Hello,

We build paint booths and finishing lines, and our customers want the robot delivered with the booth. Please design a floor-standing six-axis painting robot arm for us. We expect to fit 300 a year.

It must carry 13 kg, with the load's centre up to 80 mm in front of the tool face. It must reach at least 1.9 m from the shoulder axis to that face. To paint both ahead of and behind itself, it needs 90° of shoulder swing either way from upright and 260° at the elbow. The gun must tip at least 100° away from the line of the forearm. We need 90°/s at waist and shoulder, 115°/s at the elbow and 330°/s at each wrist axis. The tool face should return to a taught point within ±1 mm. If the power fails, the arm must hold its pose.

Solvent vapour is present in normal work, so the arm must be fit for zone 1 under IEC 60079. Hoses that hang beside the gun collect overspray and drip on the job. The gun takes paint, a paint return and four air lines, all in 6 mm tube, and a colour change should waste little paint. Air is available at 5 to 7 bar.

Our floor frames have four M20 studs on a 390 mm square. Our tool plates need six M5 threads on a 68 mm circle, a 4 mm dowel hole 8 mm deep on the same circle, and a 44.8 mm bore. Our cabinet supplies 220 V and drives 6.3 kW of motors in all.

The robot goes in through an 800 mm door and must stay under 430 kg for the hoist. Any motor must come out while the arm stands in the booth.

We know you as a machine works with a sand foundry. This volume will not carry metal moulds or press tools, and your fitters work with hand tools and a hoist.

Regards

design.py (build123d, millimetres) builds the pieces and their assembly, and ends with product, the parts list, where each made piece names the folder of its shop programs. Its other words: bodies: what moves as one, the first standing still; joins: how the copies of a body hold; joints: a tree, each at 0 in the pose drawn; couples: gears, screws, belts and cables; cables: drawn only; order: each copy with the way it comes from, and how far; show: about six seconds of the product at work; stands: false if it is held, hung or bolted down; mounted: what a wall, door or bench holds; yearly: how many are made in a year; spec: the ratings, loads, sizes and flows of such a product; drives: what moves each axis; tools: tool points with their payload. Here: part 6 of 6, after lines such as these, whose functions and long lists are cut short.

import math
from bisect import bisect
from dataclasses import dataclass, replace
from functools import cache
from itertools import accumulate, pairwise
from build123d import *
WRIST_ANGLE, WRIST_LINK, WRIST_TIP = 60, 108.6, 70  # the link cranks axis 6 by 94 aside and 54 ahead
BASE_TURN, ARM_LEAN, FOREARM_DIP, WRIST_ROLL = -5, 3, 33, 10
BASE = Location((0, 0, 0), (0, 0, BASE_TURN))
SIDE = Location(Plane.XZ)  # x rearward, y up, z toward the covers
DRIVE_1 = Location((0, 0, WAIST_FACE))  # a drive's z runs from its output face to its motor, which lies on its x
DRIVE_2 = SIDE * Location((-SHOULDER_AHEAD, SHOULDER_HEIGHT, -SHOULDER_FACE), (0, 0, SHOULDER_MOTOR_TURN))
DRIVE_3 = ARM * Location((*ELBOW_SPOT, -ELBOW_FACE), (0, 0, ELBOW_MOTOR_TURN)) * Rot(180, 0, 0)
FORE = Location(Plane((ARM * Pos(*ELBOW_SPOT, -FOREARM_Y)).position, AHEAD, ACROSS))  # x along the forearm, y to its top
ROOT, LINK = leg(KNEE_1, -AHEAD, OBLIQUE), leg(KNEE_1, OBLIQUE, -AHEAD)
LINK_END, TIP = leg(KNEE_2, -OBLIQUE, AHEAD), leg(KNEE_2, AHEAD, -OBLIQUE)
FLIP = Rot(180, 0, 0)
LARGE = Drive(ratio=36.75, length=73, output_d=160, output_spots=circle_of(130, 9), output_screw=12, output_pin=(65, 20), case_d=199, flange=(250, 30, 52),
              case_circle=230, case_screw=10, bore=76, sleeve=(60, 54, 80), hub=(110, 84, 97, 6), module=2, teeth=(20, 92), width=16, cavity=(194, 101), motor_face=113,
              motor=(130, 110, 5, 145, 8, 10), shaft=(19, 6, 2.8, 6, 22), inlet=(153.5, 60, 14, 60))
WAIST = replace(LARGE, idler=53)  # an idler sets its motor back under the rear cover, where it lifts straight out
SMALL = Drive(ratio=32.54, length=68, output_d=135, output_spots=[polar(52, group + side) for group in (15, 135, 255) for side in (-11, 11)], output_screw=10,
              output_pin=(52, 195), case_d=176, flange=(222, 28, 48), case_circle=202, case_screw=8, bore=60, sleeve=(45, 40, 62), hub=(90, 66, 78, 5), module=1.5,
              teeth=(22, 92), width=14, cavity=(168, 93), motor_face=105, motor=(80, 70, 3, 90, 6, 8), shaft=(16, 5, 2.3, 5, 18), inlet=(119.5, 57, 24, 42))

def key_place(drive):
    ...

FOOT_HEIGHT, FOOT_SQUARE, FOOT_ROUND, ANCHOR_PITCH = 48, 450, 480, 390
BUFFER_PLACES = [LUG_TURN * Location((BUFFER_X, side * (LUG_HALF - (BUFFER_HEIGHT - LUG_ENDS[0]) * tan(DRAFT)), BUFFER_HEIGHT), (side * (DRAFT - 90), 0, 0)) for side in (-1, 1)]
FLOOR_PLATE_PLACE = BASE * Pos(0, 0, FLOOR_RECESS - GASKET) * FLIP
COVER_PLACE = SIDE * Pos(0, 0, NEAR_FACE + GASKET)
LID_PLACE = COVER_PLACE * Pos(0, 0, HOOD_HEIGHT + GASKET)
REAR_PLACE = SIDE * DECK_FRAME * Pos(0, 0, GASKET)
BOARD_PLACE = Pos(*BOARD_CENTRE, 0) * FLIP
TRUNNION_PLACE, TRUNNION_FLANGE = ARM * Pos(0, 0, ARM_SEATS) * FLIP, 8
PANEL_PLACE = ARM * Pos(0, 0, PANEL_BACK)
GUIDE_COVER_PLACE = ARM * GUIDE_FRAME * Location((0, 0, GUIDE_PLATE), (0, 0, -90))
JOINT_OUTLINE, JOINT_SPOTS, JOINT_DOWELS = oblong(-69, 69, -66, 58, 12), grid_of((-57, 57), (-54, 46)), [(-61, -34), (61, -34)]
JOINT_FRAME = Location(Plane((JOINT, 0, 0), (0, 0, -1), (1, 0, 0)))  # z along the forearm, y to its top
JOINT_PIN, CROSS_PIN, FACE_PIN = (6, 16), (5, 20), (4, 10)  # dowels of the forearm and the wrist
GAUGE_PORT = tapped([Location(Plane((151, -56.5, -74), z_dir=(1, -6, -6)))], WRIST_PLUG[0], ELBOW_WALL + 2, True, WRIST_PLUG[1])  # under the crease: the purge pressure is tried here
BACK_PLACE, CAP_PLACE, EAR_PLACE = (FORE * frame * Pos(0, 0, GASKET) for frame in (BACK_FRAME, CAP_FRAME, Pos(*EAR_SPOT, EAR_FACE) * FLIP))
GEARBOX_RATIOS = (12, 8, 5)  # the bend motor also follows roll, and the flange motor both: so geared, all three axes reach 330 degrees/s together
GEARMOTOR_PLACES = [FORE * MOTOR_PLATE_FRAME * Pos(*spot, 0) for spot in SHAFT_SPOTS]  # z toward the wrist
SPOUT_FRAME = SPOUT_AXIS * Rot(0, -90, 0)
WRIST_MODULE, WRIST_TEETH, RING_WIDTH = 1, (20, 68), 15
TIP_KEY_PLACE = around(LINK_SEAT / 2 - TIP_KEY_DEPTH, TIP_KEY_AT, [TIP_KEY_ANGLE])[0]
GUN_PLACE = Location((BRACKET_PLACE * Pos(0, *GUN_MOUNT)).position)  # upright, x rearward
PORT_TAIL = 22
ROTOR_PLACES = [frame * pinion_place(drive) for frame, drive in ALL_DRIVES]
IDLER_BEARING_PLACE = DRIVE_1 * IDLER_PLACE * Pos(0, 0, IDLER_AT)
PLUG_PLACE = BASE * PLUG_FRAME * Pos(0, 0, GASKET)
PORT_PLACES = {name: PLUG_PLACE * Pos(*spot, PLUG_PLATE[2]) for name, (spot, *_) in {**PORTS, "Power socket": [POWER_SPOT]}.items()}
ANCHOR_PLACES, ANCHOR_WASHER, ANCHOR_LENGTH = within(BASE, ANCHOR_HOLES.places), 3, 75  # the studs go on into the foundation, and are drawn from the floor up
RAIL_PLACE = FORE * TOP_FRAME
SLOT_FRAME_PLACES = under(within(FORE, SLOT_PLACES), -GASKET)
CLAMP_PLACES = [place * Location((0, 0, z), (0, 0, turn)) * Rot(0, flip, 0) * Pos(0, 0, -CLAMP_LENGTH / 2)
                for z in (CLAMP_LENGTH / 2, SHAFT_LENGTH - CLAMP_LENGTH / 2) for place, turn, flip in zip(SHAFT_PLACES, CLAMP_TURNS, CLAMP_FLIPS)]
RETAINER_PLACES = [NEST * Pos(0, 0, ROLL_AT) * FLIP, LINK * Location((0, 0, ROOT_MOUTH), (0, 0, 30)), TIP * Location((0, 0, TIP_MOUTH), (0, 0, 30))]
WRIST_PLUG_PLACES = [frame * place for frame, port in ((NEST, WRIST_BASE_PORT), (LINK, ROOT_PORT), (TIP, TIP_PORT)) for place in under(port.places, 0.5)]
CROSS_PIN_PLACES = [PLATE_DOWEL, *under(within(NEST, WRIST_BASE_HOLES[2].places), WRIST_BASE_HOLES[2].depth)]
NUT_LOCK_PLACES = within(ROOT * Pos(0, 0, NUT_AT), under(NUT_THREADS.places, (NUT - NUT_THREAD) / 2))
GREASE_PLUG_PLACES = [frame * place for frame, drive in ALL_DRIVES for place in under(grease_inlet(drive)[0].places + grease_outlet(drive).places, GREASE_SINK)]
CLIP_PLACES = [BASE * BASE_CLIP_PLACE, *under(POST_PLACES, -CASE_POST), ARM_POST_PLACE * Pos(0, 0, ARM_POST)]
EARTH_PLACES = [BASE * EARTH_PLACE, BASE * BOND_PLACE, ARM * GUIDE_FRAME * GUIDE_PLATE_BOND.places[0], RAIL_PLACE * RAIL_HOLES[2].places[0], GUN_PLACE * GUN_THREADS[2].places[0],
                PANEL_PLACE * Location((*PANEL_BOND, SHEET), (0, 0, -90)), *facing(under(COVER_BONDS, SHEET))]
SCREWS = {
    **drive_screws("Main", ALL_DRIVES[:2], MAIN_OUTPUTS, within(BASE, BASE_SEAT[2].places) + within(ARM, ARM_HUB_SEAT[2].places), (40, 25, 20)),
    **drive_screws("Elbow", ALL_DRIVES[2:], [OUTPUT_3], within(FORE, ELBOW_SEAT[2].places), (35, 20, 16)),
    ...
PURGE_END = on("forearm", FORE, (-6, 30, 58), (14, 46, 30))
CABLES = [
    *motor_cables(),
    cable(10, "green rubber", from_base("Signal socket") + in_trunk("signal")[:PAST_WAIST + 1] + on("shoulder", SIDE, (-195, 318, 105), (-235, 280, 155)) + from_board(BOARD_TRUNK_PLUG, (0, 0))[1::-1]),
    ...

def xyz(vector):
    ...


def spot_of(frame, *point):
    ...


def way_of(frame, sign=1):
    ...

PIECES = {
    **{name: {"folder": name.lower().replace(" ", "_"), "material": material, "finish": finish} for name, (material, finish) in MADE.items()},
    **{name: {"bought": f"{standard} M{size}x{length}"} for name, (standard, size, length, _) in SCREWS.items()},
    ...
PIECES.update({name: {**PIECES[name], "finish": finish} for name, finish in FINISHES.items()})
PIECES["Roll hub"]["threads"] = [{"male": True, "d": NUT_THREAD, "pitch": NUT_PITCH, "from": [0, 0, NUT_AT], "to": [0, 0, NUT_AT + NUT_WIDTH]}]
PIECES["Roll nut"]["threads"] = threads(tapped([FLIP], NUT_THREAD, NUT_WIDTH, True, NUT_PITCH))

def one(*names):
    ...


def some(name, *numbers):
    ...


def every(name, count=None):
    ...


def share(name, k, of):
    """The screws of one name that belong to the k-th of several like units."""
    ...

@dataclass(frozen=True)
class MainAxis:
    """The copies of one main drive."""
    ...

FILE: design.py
AXES = [MainAxis(0, "Waist", "Main", WAIST, DRIVE_1, "Waist case-1"), MainAxis(1, "Shoulder", "Main", LARGE, DRIVE_2, "Gear case-1"), MainAxis(2, "Elbow", "Elbow", SMALL, DRIVE_3, "Lower arm-1")]
WRIST_AXES = [("roll", "Roll", 1), ("bend", "Bend", 1), ("flange", "Flange", 1)]  # joint, gearmotor and its copy


def gearmotor(k, *names):
    return [f"{WRIST_AXES[k][1]} {name}-{WRIST_AXES[k][2]}" for name in names]


def earthing(*numbers):
    """Washer, terminal and fasteners of the earth points with these numbers."""
    fasteners = [*([screw] for screw in every("Earth screw")), one("Bond screw"), *([f"Bond screw-{k + 1}", f"Bond nut-{k}"] for k in (1, 2))]
    return [copy for k in numbers for copy in (f"Earth washer-{k}", f"Earth terminal-{k}", *fasteners[k - 1])]


def clips(*numbers):
    return [(every("Harness clip", 2) + every("Arm clip", 2))[k - 1] for k in numbers] + some("Clip screw", *numbers)


def clamp(k):
    """A shaft clamp with its screws: the first three sit at the gearboxes, the others at the pinions."""
    return some("Shaft clamp", k + 1) + share("Clamp screw", k, len(CLAMP_PLACES))


PLATE_PINS, KEEPER_PINS = one("Cross dowel", "Plate diamond pin"), one("Face dowel", "Wrist diamond pin")
COLLAR_PINS, HUB_PINS = some("Wrist diamond pin", 2, 3), some("Wrist diamond pin", 4, 5)
BODIES = {
    "base": one("Base"),
    "shoulder": [*AXES[0].fixed, *AXES[1].fixed, *every("Eye bolt", 2), *every("Dowel", 3), *every("Diamond pin", 3), *every("Case post", 2), *clips(2, 3),
                 *one("Shoulder housing", "Waist case", "Gear case", "Idler pin", "Idler bearing inner", "Stop pin", "Stop screw", "Hood gasket", "Cable hood", "Lid gasket", "Battery lid", "Battery board", "Side gasket", "Side cover", "Rear gasket", "Rear cover", "Far cheek", "Cheek bearing outer"),
                 *(copy for name in ("Gear case", "Hood", "Lid", "Inner lid", "Board", "Side cover", "Rear cover", "Blanking", "Cheek") for copy in every(f"{name} screw"))],
    "lower arm": [*AXES[1].output, *AXES[2].fixed, *every("Hose guide", 2), *every("Box limiter", 4), *every("Guide limiter", 4), *earthing(3, 6, 7, 8), *clips(4), *one("Arm post", "Trunnion circlip"),
                  *one("Lower arm", "Trunnion", "Cheek bearing inner", "Motor gasket", "Motor cover", "Feed grommet", "Panel", "Valve island", "Lower box end", "Upper box end", "Valve box", "Guide plate", "Guide cover"),
                  *(copy for name in ("Trunnion", "Motor cover", "Panel", "Skirt", "Island", "Box end", "Box", "Guide", "Guide cover") for copy in every(f"{name} screw"))],
    "forearm": [*AXES[2].output, *one("Forearm dowel", "Forearm diamond pin", "Flush valve", "Paint valve", "Harness grommet"), *earthing(4), *every("Front bearing outer", 3), *every("Rear bearing outer", 3), *some("Cross dowel", 2, 3), *PLATE_PINS, *KEEPER_PINS, *some("Wrist plug", 1, 2),
                *(copy for k in range(3) for copy in gearmotor(k, "gearbox", "motor")), *one("Back gasket", "Round gasket", "Cap gasket", "Plate gasket", "Paint regulator"),
                *one("Elbow housing", "Back cover", "Round cover", "Elbow cap", "Port cap", "Gauge plug", "Motor plate", "Loom grommet", "Forearm", "Conduit sleeve", "Valve rail", "Rear slot seal", "Front slot seal"), *every("Slot frame", 2),
                *one("Wrist base", "Keeper plate", "Large bearing outer", "Keeper bearing outer", "Roll retainer", "Wrist seal"),
                *(copy for name in ("Back cover", "Round cover", "Elbow cap", "Motor plate", "Gearbox", "Forearm", "Rail", "Pad", "Slot", "Valve", "Wrist", "Keeper", "Roll retainer") for copy in every(f"{name} screw"))],
    "wrist root": [*one("Root housing", "Roll hub", "Roll nut", "Seal ring", "Needle cage", "Large bearing inner", "Middle bearing outer", "Hose liner", "Large shim", "Large retainer"), "Large bearing outer-2", "Wrist seal-2", "Wrist plug-3",
                   *every("Root screw"), *every("Nut screw", 3), *every("Nut screw tip", 3), "Liner screw-1", *share("Retainer screw", 0, 2), *some("Liner seal", 1, 2), *COLLAR_PINS],
    "wrist tip": [*one("Tip housing", "Link hub", "Tip key", "Middle shim", "Small retainer", "Flange seal"), "Large bearing inner-2", "Middle bearing outer-2", "Hose liner-2", "Seal ring-2", "Wrist plug-4",
                  *some("Small bearing outer", 2, 3), *every("Small shim", 2), *every("Tip screw"), "Liner screw-2", *share("Retainer screw", 1, 2), *some("Liner seal", 3, 4)],
    "tool": [*one("Tool flange", "Flange hub", "Gun bracket", "Spray gun"), "Middle bearing inner-2", *HUB_PINS, *every("Gun fitting", 4), *every("Paint fitting", 2), "Hose grommet-1", *earthing(5),
             *every("Flange screw"), *every("Bracket screw"), *every("Gun screw")],
    "middle tube": one("Middle tube", "Bend gear", "Middle bearing inner", "Small bearing outer", "Thrust washer", "Tail bearing outer"),
    "inner tube": one("Inner tube", "Flange gear", "Small bearing inner", "Tail bearing inner", "Keeper bearing inner"),
    "link tube": one("Link tube", "Link bevel") + some("Small bearing inner", 2, 3) + every("Link screw"),
    **{name: copies for axis in AXES for name, copies in axis.bodies.items()},
    "waist idler": one("Idler", "Idler bearing outer"),
    **{f"{joint} shaft": one(f"{joint.title()} pinion") + some("Drive shaft", k + 1) + clamp(k) + clamp(k + 3) + gearmotor(k, "gearbox output") for k, (joint, *_) in enumerate(WRIST_AXES)},
    **{f"{joint} rotor": gearmotor(k, "rotor") for k, (joint, *_) in enumerate(WRIST_AXES)},
}


def hinge(name, on, frame, sign=1, moves=None, limits=None, drawn_at=0):
    joint = {"name": name, "type": "hinge", "on": on, "moves": moves or name, "at": xyz(frame.position), "axis": way_of(frame, sign)}
    return {**joint, "range": [limit - drawn_at for limit in limits]} if limits else joint


JOINTS = [
    hinge("waist", "base", DRIVE_1, 1, "shoulder", (-162.5, 162.5), -BASE_TURN),
    hinge("shoulder", "shoulder", DRIVE_2, 1, "lower arm", (-124, 124), -ARM_LEAN),
    hinge("elbow", "lower arm", DRIVE_3, 1, "forearm", (-57, 237), -FOREARM_DIP - ARM_LEAN),
    hinge("roll", "forearm", ROOT, -1, "wrist root", (-180, 180)),
    hinge("bend", "wrist root", LINK, 1, "wrist tip", (-180, 180)),
    hinge("flange", "wrist tip", TIP, 1, "tool", (-360, 360)),
    hinge("middle tube", "wrist root", ROOT, -1), hinge("link tube", "wrist tip", LINK), hinge("inner tube", "middle tube", ROOT, -1),
    *(hinge(f"{axis.axis.lower()} wheel", on, axis.frame) for axis, on in zip(AXES, ("shoulder", "shoulder", "lower arm"))),
    *(hinge(f"{axis.axis.lower()} rotor", on, place) for axis, on, place in zip(AXES, ("shoulder", "shoulder", "lower arm"), ROTOR_PLACES)),
    hinge("waist idler", "shoulder", IDLER_BEARING_PLACE),
    *(hinge(f"{joint} {part}", "forearm", place) for (joint, *_), place in zip(WRIST_AXES, GEARMOTOR_PLACES) for part in ("shaft", "rotor")),
]
WRIST_RATIO = WRIST_TEETH[1] / WRIST_TEETH[0]
COUPLES = [
    *({"follows": f"{axis.axis.lower()} wheel", "drive": axis.axis.lower(), "ratio": sign * axis.drive.ratio, "between": axis.part("reducer input", "reducer output"), "unit": True} for axis, sign in zip(AXES, (1, -1, -1))),
    *({"follows": f"{axis.axis.lower()} rotor", "drive": f"{axis.axis.lower()} wheel", "ratio": -axis.drive.teeth[1] / axis.drive.teeth[0], "between": axis.part("pinion", "wheel")} for axis in AXES[1:]),
    {"follows": "waist idler", "drive": "waist wheel", "ratio": -WAIST.teeth[1] / WAIST.idler, "between": one("Idler", "Main wheel")},
    {"follows": "waist rotor", "drive": "waist idler", "ratio": -WAIST.idler / WAIST.teeth[0], "between": one("Main pinion", "Idler")},
    {"follows": "middle tube", "drive": "bend", "ratio": 1, "between": one("Middle tube", "Link hub")},
    {"follows": "link tube", "drive": "flange", "ratio": 1, "between": one("Link bevel", "Flange hub")},
    {"follows": "inner tube", "drive": "link tube", "ratio": 1, "between": one("Inner tube", "Link tube")},
    # The bend shaft really follows roll plus bend, and the flange shaft all three wrist axes; a couple names one driver
    *({"follows": f"{joint} shaft", "drive": tube, "ratio": -WRIST_RATIO, "between": one(f"{joint.title()} pinion", gear)}
      for (joint, *_), tube, gear in zip(WRIST_AXES, ("roll", "middle tube", "inner tube"), ("Roll hub", "Bend gear", "Flange gear"))),
    *({"follows": f"{joint} rotor", "drive": f"{joint} shaft", "ratio": GEARBOX_RATIOS[k], "between": gearmotor(k, "rotor", "gearbox output"), "unit": True} for k, (joint, *_) in enumerate(WRIST_AXES)),
]
# Rated torques are the motors' through their gearing. The peaks are set by the drives' current limits, to what the reducers and the wrist's teeth bear.
DRIVES = [
    {"joint": "waist", "by": one("Waist motor", "Waist rotor"), "rated": 670, "peak": 1700, "speed": 101.4, "brake": True},
    {"joint": "shoulder", "by": one("Shoulder motor", "Shoulder rotor"), "rated": 1170, "peak": 2940, "speed": 105.6, "brake": True},
    {"joint": "elbow", "by": one("Elbow motor", "Elbow rotor"), "rated": 365, "peak": 1090, "speed": 130.49, "brake": True},
    {"joint": "roll", "by": gearmotor(0, "motor", "rotor"), "rated": 42, "peak": 60, "speed": 368.4, "brake": True},
    {"joint": "bend", "by": gearmotor(1, "motor", "rotor"), "rated": 27, "peak": 60, "speed": 415.38, "brake": True, "with": "roll"},
    {"joint": "flange", "by": gearmotor(2, "motor", "rotor"), "rated": 17, "peak": 51, "speed": 545.45, "brake": True, "with": "bend"},  # and with roll
]
LOCATING_PINS = {**{seat: [f"Dowel-{k}", f"Diamond pin-{k}"] for k, seat in enumerate(("Waist case", "Gear case", "Far cheek"), 1)}, "Elbow housing": one("Forearm dowel", "Forearm diamond pin")}
OUTPUT_PINS = {seat: some("Diamond pin", k) for k, seat in enumerate(("Base", "Lower arm", "Elbow housing"), 4)}
PRESSED = [
    *(pair for axis in AXES for pair in (axis.part("edge guard", "sleeve"), [*axis.part("seal"), axis.case])),
    one("Idler pin", "Waist case"), one("Idler bearing outer", "Idler"), one("Cheek bearing inner", "Trunnion"), one("Port cap", "Elbow housing"),
    *([pin, f"{seat}-1"] for seat, pins in (*LOCATING_PINS.items(), *OUTPUT_PINS.items()) for pin in pins),
    one("Feed grommet", "Lower arm"), one("Loom grommet", "Motor plate"), one("Conduit sleeve", "Forearm"), one("Harness grommet", "Elbow housing"), one("Hose grommet", "Gun bracket"),
    one("Bend gear", "Middle tube"), one("Flange gear", "Inner tube"), one("Seal ring", "Roll hub"), ["Seal ring-2", "Link hub-1"],
    one("Middle bearing inner", "Middle tube"), one("Small bearing inner", "Inner tube"), one("Keeper bearing outer", "Keeper plate"),
    one("Large bearing inner", "Roll hub"), ["Large bearing inner-2", "Link hub-1"], ["Middle bearing inner-2", "Flange hub-1"], ["Small bearing inner-2", "Link tube-1"], ["Small bearing inner-3", "Link bevel-1"],
    *([cup, seat] for name, seat in (("Front", "Wrist base-1"), ("Rear", "Keeper plate-1")) for cup in every(f"{name} bearing outer", 3)),
    *([pin, f"{seat}-1"] for seat, pins in (("Elbow housing", PLATE_PINS), ("Wrist base", KEEPER_PINS + some("Cross dowel", 2, 3)), ("Roll hub", COLLAR_PINS), ("Flange hub", HUB_PINS)) for pin in pins),
    one("Wrist seal", "Roll retainer"), ["Wrist seal-2", "Large retainer-1"], one("Flange seal", "Small retainer"),
]
CLAMPED = [[f"Drive shaft-{k + 1}", copy] for k, (joint, *_) in enumerate(WRIST_AXES) for copy in (*some("Shaft clamp", k + 1, k + 4), *gearmotor(k, "gearbox output"), f"{joint.title()} pinion-1")]

def put(copies, frame=None, travel=0):
    """A step: the copies come along the frame's z from so far, or against it."""
    copies = one(copies) if isinstance(copies, str) and not copies.startswith("@") else [copies] if isinstance(copies, str) else copies
    return {"put": copies, "from": way_of(frame, math.copysign(1, travel)), "travel": abs(travel)} if frame else {"put": copies}


def drive_in(copies, depth=2):
    """Steps for screws, one for each way that they point."""
    copies, ways = every(copies) if isinstance(copies, str) else copies, {}
    for copy in copies:
        name, number = copy.rsplit("-", 1)
        _, _, length, places = SCREWS[name]
        ways.setdefault((tuple(round(v, 3) for v in way_of(places[int(number) - 1])), length), []).append(copy)
    return [{"put": group, "from": list(way), "travel": length + depth} for (way, length), group in ways.items()]


def group(name, *steps_):
    return {"group": name, "steps": list(steps_)}


def rings(name, number=1):
    return [f"{name} bearing outer-{number}", f"{name} bearing inner-{number}"]


def cross_dowels(*numbers):
    return [put(some("Cross dowel", number), CROSS_PIN_PLACES[number - 1], CROSS_PIN[1] + 4) for number in numbers]


def earth_up(number):
    """A toothed washer, a terminal, and the screw on top; in a cover the screw comes first, from outside, and a nut last."""
    washer, lug, screw, *nut = earthing(number)
    stack = [put([copy], EARTH_PLACES[number - 1], 14) for copy in (washer, lug, *nut)]
    return drive_in([screw]) + stack if nut else stack + drive_in([screw])


def edge_in(copy, frame, *moves):
    """A step with several straight moves, each given in the frame, from the copy's place outward."""
    return {"put": [copy], "path": [xyz((frame * Pos(*move)).position - frame.position) for move in moves]}


def clip_up(number, *post):
    (clip, screw), place = clips(number), CLIP_PLACES[number - 1]
    return [*(put([copy], place, 12) for copy in post), edge_in(clip, place, (0, 0, 4), (-2, 20, 0), (0, 0, 120)), *drive_in([screw])]


def bench_work(axis):
    """A reducer with its sleeve and wheel, and a motor with its pinion."""
    frame, rotor, name = axis.frame, ROTOR_PLACES[axis.k], axis.axis.lower()
    return [group(f"{name} sleeve", put(axis.part("sleeve")), put(axis.part("sleeve ring"), frame, 115)),
            group(f"{name} reducer", put(axis.part("reducer case", "reducer output", "reducer input")), put(f"@{name} sleeve", frame, -130), *drive_in(axis.screws("sleeve")),
                  put(axis.part("O-ring"), frame, 70), put(axis.part("wheel"), frame, 55), *drive_in(axis.screws("wheel"))),
            group(f"{name} motor", put(one(f"{axis.axis} motor", f"{axis.axis} rotor")), put(axis.part("key"), rotor * key_place(axis.drive), 10), put(axis.part("pinion"), rotor, -25),
                  put(axis.part("washer"), rotor, -10), *drive_in(axis.screws("pinion")))]


def gear_up(axis):
    """The reducer from one side of its gear case, the seal from the other."""
    frame = axis.frame
    return [put(f"@{axis.axis.lower()} reducer", frame, -80), *drive_in(axis.screws("case")), put(axis.part("seal"), frame, 20),
            *(put([plug], place, 16) for plug, place in zip(axis.plugs, GREASE_PLUG_PLACES[2 * axis.k:])), put(axis.part("edge guard"), frame, 15)]


def motor_in(axis, travel=45):
    return [put(axis.part("motor ring"), axis.frame, travel), put(f"@{axis.axis.lower()} motor", axis.frame, travel), *drive_in(axis.screws("motor"))]


def cover(gasket, name, frame, travel, *screw_names):
    return [*([put(gasket, frame, travel)] if gasket else []), put(name, frame, travel), *(step for screw in screw_names for step in drive_in(screw))]


# The harness comes made up on the connector plate. It is drawn through base and waist before the floor plate closes, and on through each sleeve as its link goes on
ORDER = [
    *(step for axis in AXES for step in bench_work(axis)),
    group("idler", put("Idler"), put(rings("Idler"), DRIVE_1, -20)),
    group("waist drive", put("Waist case"), put(LOCATING_PINS["Waist case"], DRIVE_1, 12),
          edge_in("@idler", DRIVE_1, (0, 0, 0.5), (-WAIST.idler_spot[0] + 20, 0, 0), (0, 0, -50)), put("Idler pin", DRIVE_1, 52), *gear_up(AXES[0]),
          *clip_up(2, "Case post-1"), put("Stop pin", DRIVE_1, -50), *drive_in("Stop screw", 26)),
    group("shoulder drive", put("Gear case"), put(LOCATING_PINS["Gear case"], DRIVE_2, 12), *gear_up(AXES[1]), *motor_in(AXES[1]), *clip_up(3, "Case post-2")),
    group("connectors", put("Connector plate"), *(put(name, PLUG_PLACE, 25) for name in PORT_PLACES), *drive_in("Socket screw")),
    group("base", put("Base"), put(OUTPUT_PINS["Base"], DRIVE_1, 16), *(put([copy], BASE * place, 14) for copy, place in zip(every("Buffer", 2), BUFFER_PLACES)), *earth_up(1), *earth_up(2), *clip_up(1),
          put("Connector gasket", PLUG_PLACE, 10), put("@connectors", PLUG_PLACE, 30), *drive_in("Connector plate screw")),
    group("waist", put("Shoulder housing"), put("@waist drive", DRIVE_1, -280), *drive_in(share("Gear case screw", 0, 2)), put("@base", DRIVE_1, -60), *drive_in(AXES[0].screws("output")),
          *cover("Floor gasket", "Floor plate", FLOOR_PLATE_PLACE, 10, "Floor plate screw"), put("Eye bolt", BASE, 25)),
    put(every("Anchor stud", 4)), put("@waist", BASE, 90),
    *({"put": [f"Anchor {part}-{k + 1}"], "path": [[0, 0, 32], xyz((place.position.X, place.position.Y, 0))]} for part in ("washer", "nut") for k, place in enumerate(ANCHOR_PLACES)),
    put("@shoulder drive", DRIVE_2, -300), *drive_in(share("Gear case screw", 1, 2)),
    group("valve box", put("Valve box"), *earth_up(7)), group("guide cover", put("Guide cover"), *earth_up(8)),
    group("lower arm", put("Lower arm"), put(OUTPUT_PINS["Lower arm"], DRIVE_2, 16), put("Feed grommet", PANEL_PLACE, 15),
          *cover(None, "Panel", PANEL_PLACE, 40, "Panel screw", "Skirt screw"), *cover(None, "Valve island", PANEL_PLACE, 10, "Island screw"), put(one("Lower box end", "Upper box end"), PANEL_PLACE, 10),
          put(every("Box limiter", 4), PANEL_PLACE, 45), *drive_in("Box end screw"), *earth_up(6), *cover(None, "@valve box", PANEL_PLACE, 42, "Box screw"),
          put("Guide plate", GUIDE_COVER_PLACE, 10), put(every("Hose guide", 2), GUIDE_COVER_PLACE, 10), put(every("Guide limiter", 4), GUIDE_COVER_PLACE, 135), *drive_in("Guide screw"),
          *earth_up(3), *cover(None, "@guide cover", GUIDE_COVER_PLACE, 130, "Guide cover screw")),
    put("@lower arm", DRIVE_2, -120), *drive_in(AXES[1].screws("output")), *clip_up(4, "Arm post-1"), *cover(None, "Trunnion", TRUNNION_PLACE, 10, "Trunnion screw"),
    group("far cheek", put("Far cheek"), put(LOCATING_PINS["Far cheek"], SIDE, 12)),
    put(rings("Cheek"), TRUNNION_PLACE, 28), put("Trunnion circlip", TRUNNION_PLACE, 10), put("@far cheek", SIDE, -240), *drive_in("Cheek screw"), put(["Eye bolt-2"], BASE, 25),
    group("elbow housing", put("Elbow housing"), put(LOCATING_PINS["Elbow housing"], ROOT, -10), put(OUTPUT_PINS["Elbow housing"], DRIVE_3, 16),
          put("Harness grommet", DRIVE_3, 30), put("Gauge plug", FORE * GAUGE_PORT.places[0], 12)),
    *gear_up(AXES[2]), *motor_in(AXES[2]), put("@elbow housing", DRIVE_3, -30), *drive_in(AXES[2].screws("output"), 190), put("Port cap", FORE, -12),
    group("wrist motors", put("Motor plate"), put("Loom grommet", ROOT, 15), *(put(gearmotor(k, "gearbox", "gearbox output", "motor", "rotor"), GEARMOTOR_PLACES[k], -50) for k in range(3)), *drive_in("Gearbox screw"),
          put("Plate gasket", ROOT, -50), put(some("Shaft clamp", 1, 2, 3), ROOT, -30), put(every("Drive shaft", 3), ROOT, -30), *drive_in(share("Clamp screw", 0, 2))),
    put(PLATE_PINS, ROOT, 290), put("@wrist motors", ROOT, 960), *drive_in("Motor plate screw"), put("Forearm", ROOT, -560),
    *(edge_in(copy, FORE * JOINT_FRAME, (0, 0, 27), (x, 0, 0)) for copy, (x, _) in zip(every("Forearm screw"), JOINT_SPOTS)),
    put("Conduit sleeve", FORE * SPOUT_FRAME, 28), put(some("Shaft clamp", 4, 5, 6), ROOT, -140),
    group("inner tube", put("Inner tube"), put(rings("Small"), ROOT, 125)),
    group("middle tube", put("Middle tube"), put(rings("Middle"), ROOT, 80), put("@inner tube", ROOT, -125)),
    *(group(name, put(retainer), put([lip], frame, 8))
      for name, retainer, lip, frame in zip(("roll retainer", "bend retainer", "flange retainer"), ("Roll retainer", "Large retainer", "Small retainer"), (*every("Wrist seal", 2), "Flange seal-1"), RETAINER_PLACES)),
    *(step for k, (name, legs) in enumerate((("Root", (ROOT, LINK)), ("Tip", (LINK_END, TIP)))) for step in (
        group(f"{name.lower()} liner", put(some("Hose liner", k + 1)), *(put(some("Liner seal", 2 * k + j + 1), frame, 10) for j, frame in enumerate(legs))),
        group(f"{name.lower()} housing", put(f"{name} housing"), put(f"@{name.lower()} liner", legs[0], 95), *drive_in(some("Liner screw", k + 1))))),
    group("gear nest", put("Roll hub"), put(COLLAR_PINS, ROOT, -16), put("Seal ring", ROOT, 55), put("@middle tube", ROOT, -120), put("@root housing", ROOT, -85), *drive_in("Root screw"),
          put("@roll retainer", ROOT, 100), put(rings("Large"), ROOT, 95), put("Roll nut", ROOT, 85),
          *(put([f"Nut screw-{k}", f"Nut screw tip-{k}"], place, 7) for k, place in enumerate(NUT_LOCK_PLACES, 1)), put("Needle cage", ROOT, 65), put("Thrust washer", ROOT, 50), put("Bend gear", ROOT, 50),
          put(rings("Tail"), ROOT, 35), put("Flange gear", ROOT, 30)),
    group("keeper", put("Keeper plate"), put(rings("Keeper"), ROOT, -10), put(every("Rear bearing outer", 3), ROOT, 18)),
    group("link tube", put("Link tube"), put(rings("Small", 2), LINK, 45)),
    group("link bevel", put("Link bevel"), put(rings("Small", 3), LINK, -30)),
    group("link", put("Link hub"), put(rings("Large", 2), LINK, 45), put(["Seal ring-2"], LINK, 40), put("Small shim", LINK, -15), put("@link tube", LINK, -55),
          put(["Small shim-2"], LINK, 12), put("@link bevel", LINK, 30), *drive_in("Link screw", 16)),
    group("flange hub", put("Flange hub"), put(rings("Middle", 2), TIP, 32), put(HUB_PINS, TIP, 8)),
    group("wrist", put("Wrist base"), put(every("Front bearing outer", 3), ROOT, 70), put(KEEPER_PINS, ROOT, 8), put("@gear nest", ROOT, -95), *drive_in("Roll retainer screw"),
          put(one("Roll pinion", "Bend pinion", "Flange pinion"), ROOT, 80), *cover(None, "@keeper", ROOT, 50, "Keeper screw"),
          put("Large shim", LINK, 12), put("@link", LINK, 45), put("@bend retainer", LINK, 60), *drive_in(share("Retainer screw", 0, 2)), put("Tip key", LINK * TIP_KEY_PLACE, 8), put("@tip housing", LINK, 95), *drive_in("Tip screw"),
          put("Middle shim", TIP, 12), put("@flange hub", TIP, 40), put("@flange retainer", TIP, 30), *drive_in(share("Retainer screw", 1, 2)), put("Tool flange", TIP, 30), *drive_in("Flange screw")),
    put("@wrist", ROOT, -150), *cross_dowels(2, 3), *drive_in("Wrist screw"), *drive_in(share("Clamp screw", 1, 2)),  # each hexagon is seen through the hose slot, and turned into its socket by the wrist
    *(put([plug], place, 20) for plug, place in zip(every("Wrist plug", 4), WRIST_PLUG_PLACES)),
    *cover("Side gasket", "Side cover", COVER_PLACE, 30, "Side cover screw"),
    group("hood", put("Battery lid"), *cover(None, "Battery board", LID_PLACE * BOARD_PLACE, 10, "Board screw"), *cover("Lid gasket", "Cable hood", LID_PLACE * FLIP, 25, "Inner lid screw")),
    *cover("Hood gasket", "@hood", COVER_PLACE, 20, "Hood screw", "Lid screw"),  # hood and lid come off as one for a change of the cell, which the board's capacitor bridges for ten minutes
    *motor_in(AXES[0], 230), *cover("Rear gasket", "Rear cover", REAR_PLACE, 20, "Rear cover screw"), *drive_in("Blanking screw"), *cover("Motor gasket", "Motor cover", DRIVE_3, 80, "Motor cover screw"),
    *cover("Back gasket", "Back cover", BACK_PLACE, 10, "Back cover screw"), *cover("Round gasket", "Round cover", EAR_PLACE, 10, "Round cover screw"), *cover("Cap gasket", "Elbow cap", CAP_PLACE, 10, "Elbow cap screw"),
    *(step for k, (sheet, place) in enumerate(zip(("Rear slot seal", "Front slot seal"), SLOT_FRAME_PLACES)) for step in cover(sheet, some("Slot frame", k + 1), place, 10)), *drive_in("Slot screw"), *drive_in("Pad screw"),
    *cover(None, "Valve rail", RAIL_PLACE, 10, "Rail screw"), put(one("Flush valve", "Paint regulator", "Paint valve"), RAIL_PLACE, 10), *drive_in("Valve screw"), *earth_up(4),
    *cover(None, "Gun bracket", TIP, 10, "Bracket screw"), put("Hose grommet", TIP, 10),
    group("gun", put("Spray gun"), put(every("Gun fitting", 4) + every("Paint fitting", 2), GUN_PLACE, 8), *earth_up(5)), put("@gun", SIDE, 30), *drive_in("Gun screw"),
]

product = {
    "name": "Six-axis painting robot",
    "yearly": 300,
    "pieces": PIECES,
    "bodies": BODIES,
    "joins": [[*pair, "press"] for pair in PRESSED] + [[*pair, "clamp"] for pair in CLAMPED],
    "joints": JOINTS,
    "couples": COUPLES,
    "drives": DRIVES,
    "tools": [{"on": "Tool flange-1", "at": spot_of(TIP, 0, 0, WRIST_TIP), "payload_kg": 13}],
    "cables": CABLES,
    "order": ORDER,
    "show": [
        {"move": {"waist": -35, "shoulder": 22, "elbow": 20, "bend": 36}, "seconds": 1.2},
        {"move": {"waist": 35, "roll": 36, "flange": -72}, "seconds": 1.2},
        {"move": {"waist": 35, "shoulder": -12, "elbow": -8, "roll": -72, "bend": -36}, "seconds": 0.9},
        {"move": {"waist": -35, "roll": 144, "flange": 72}, "seconds": 1.4},
        {"move": {"waist": 0, "shoulder": 0, "elbow": 0, "roll": 0, "bend": 0, "flange": 0}, "seconds": 1.3},
    ],
    "stands": False,
    "mounted": one("Base") + every("Anchor stud", 4),  # the floor holds the studs, and their nuts the base
    "spec": {"grams": 386000, "volts": 220, "watts": 6300, "mates": [["Base-1", f"holes {ANCHOR_PITCH}"], ["Tool flange-1", "PCD 68"]],
             "flows": [{"of": "air", "bar": 0.005, "in": xyz(PURGE_END[-1][1]), "out": spot_of(PORT_PLACES["Purge vent"], 0, 0, -PORT_TAIL - 4), "bore": 6}]},
}
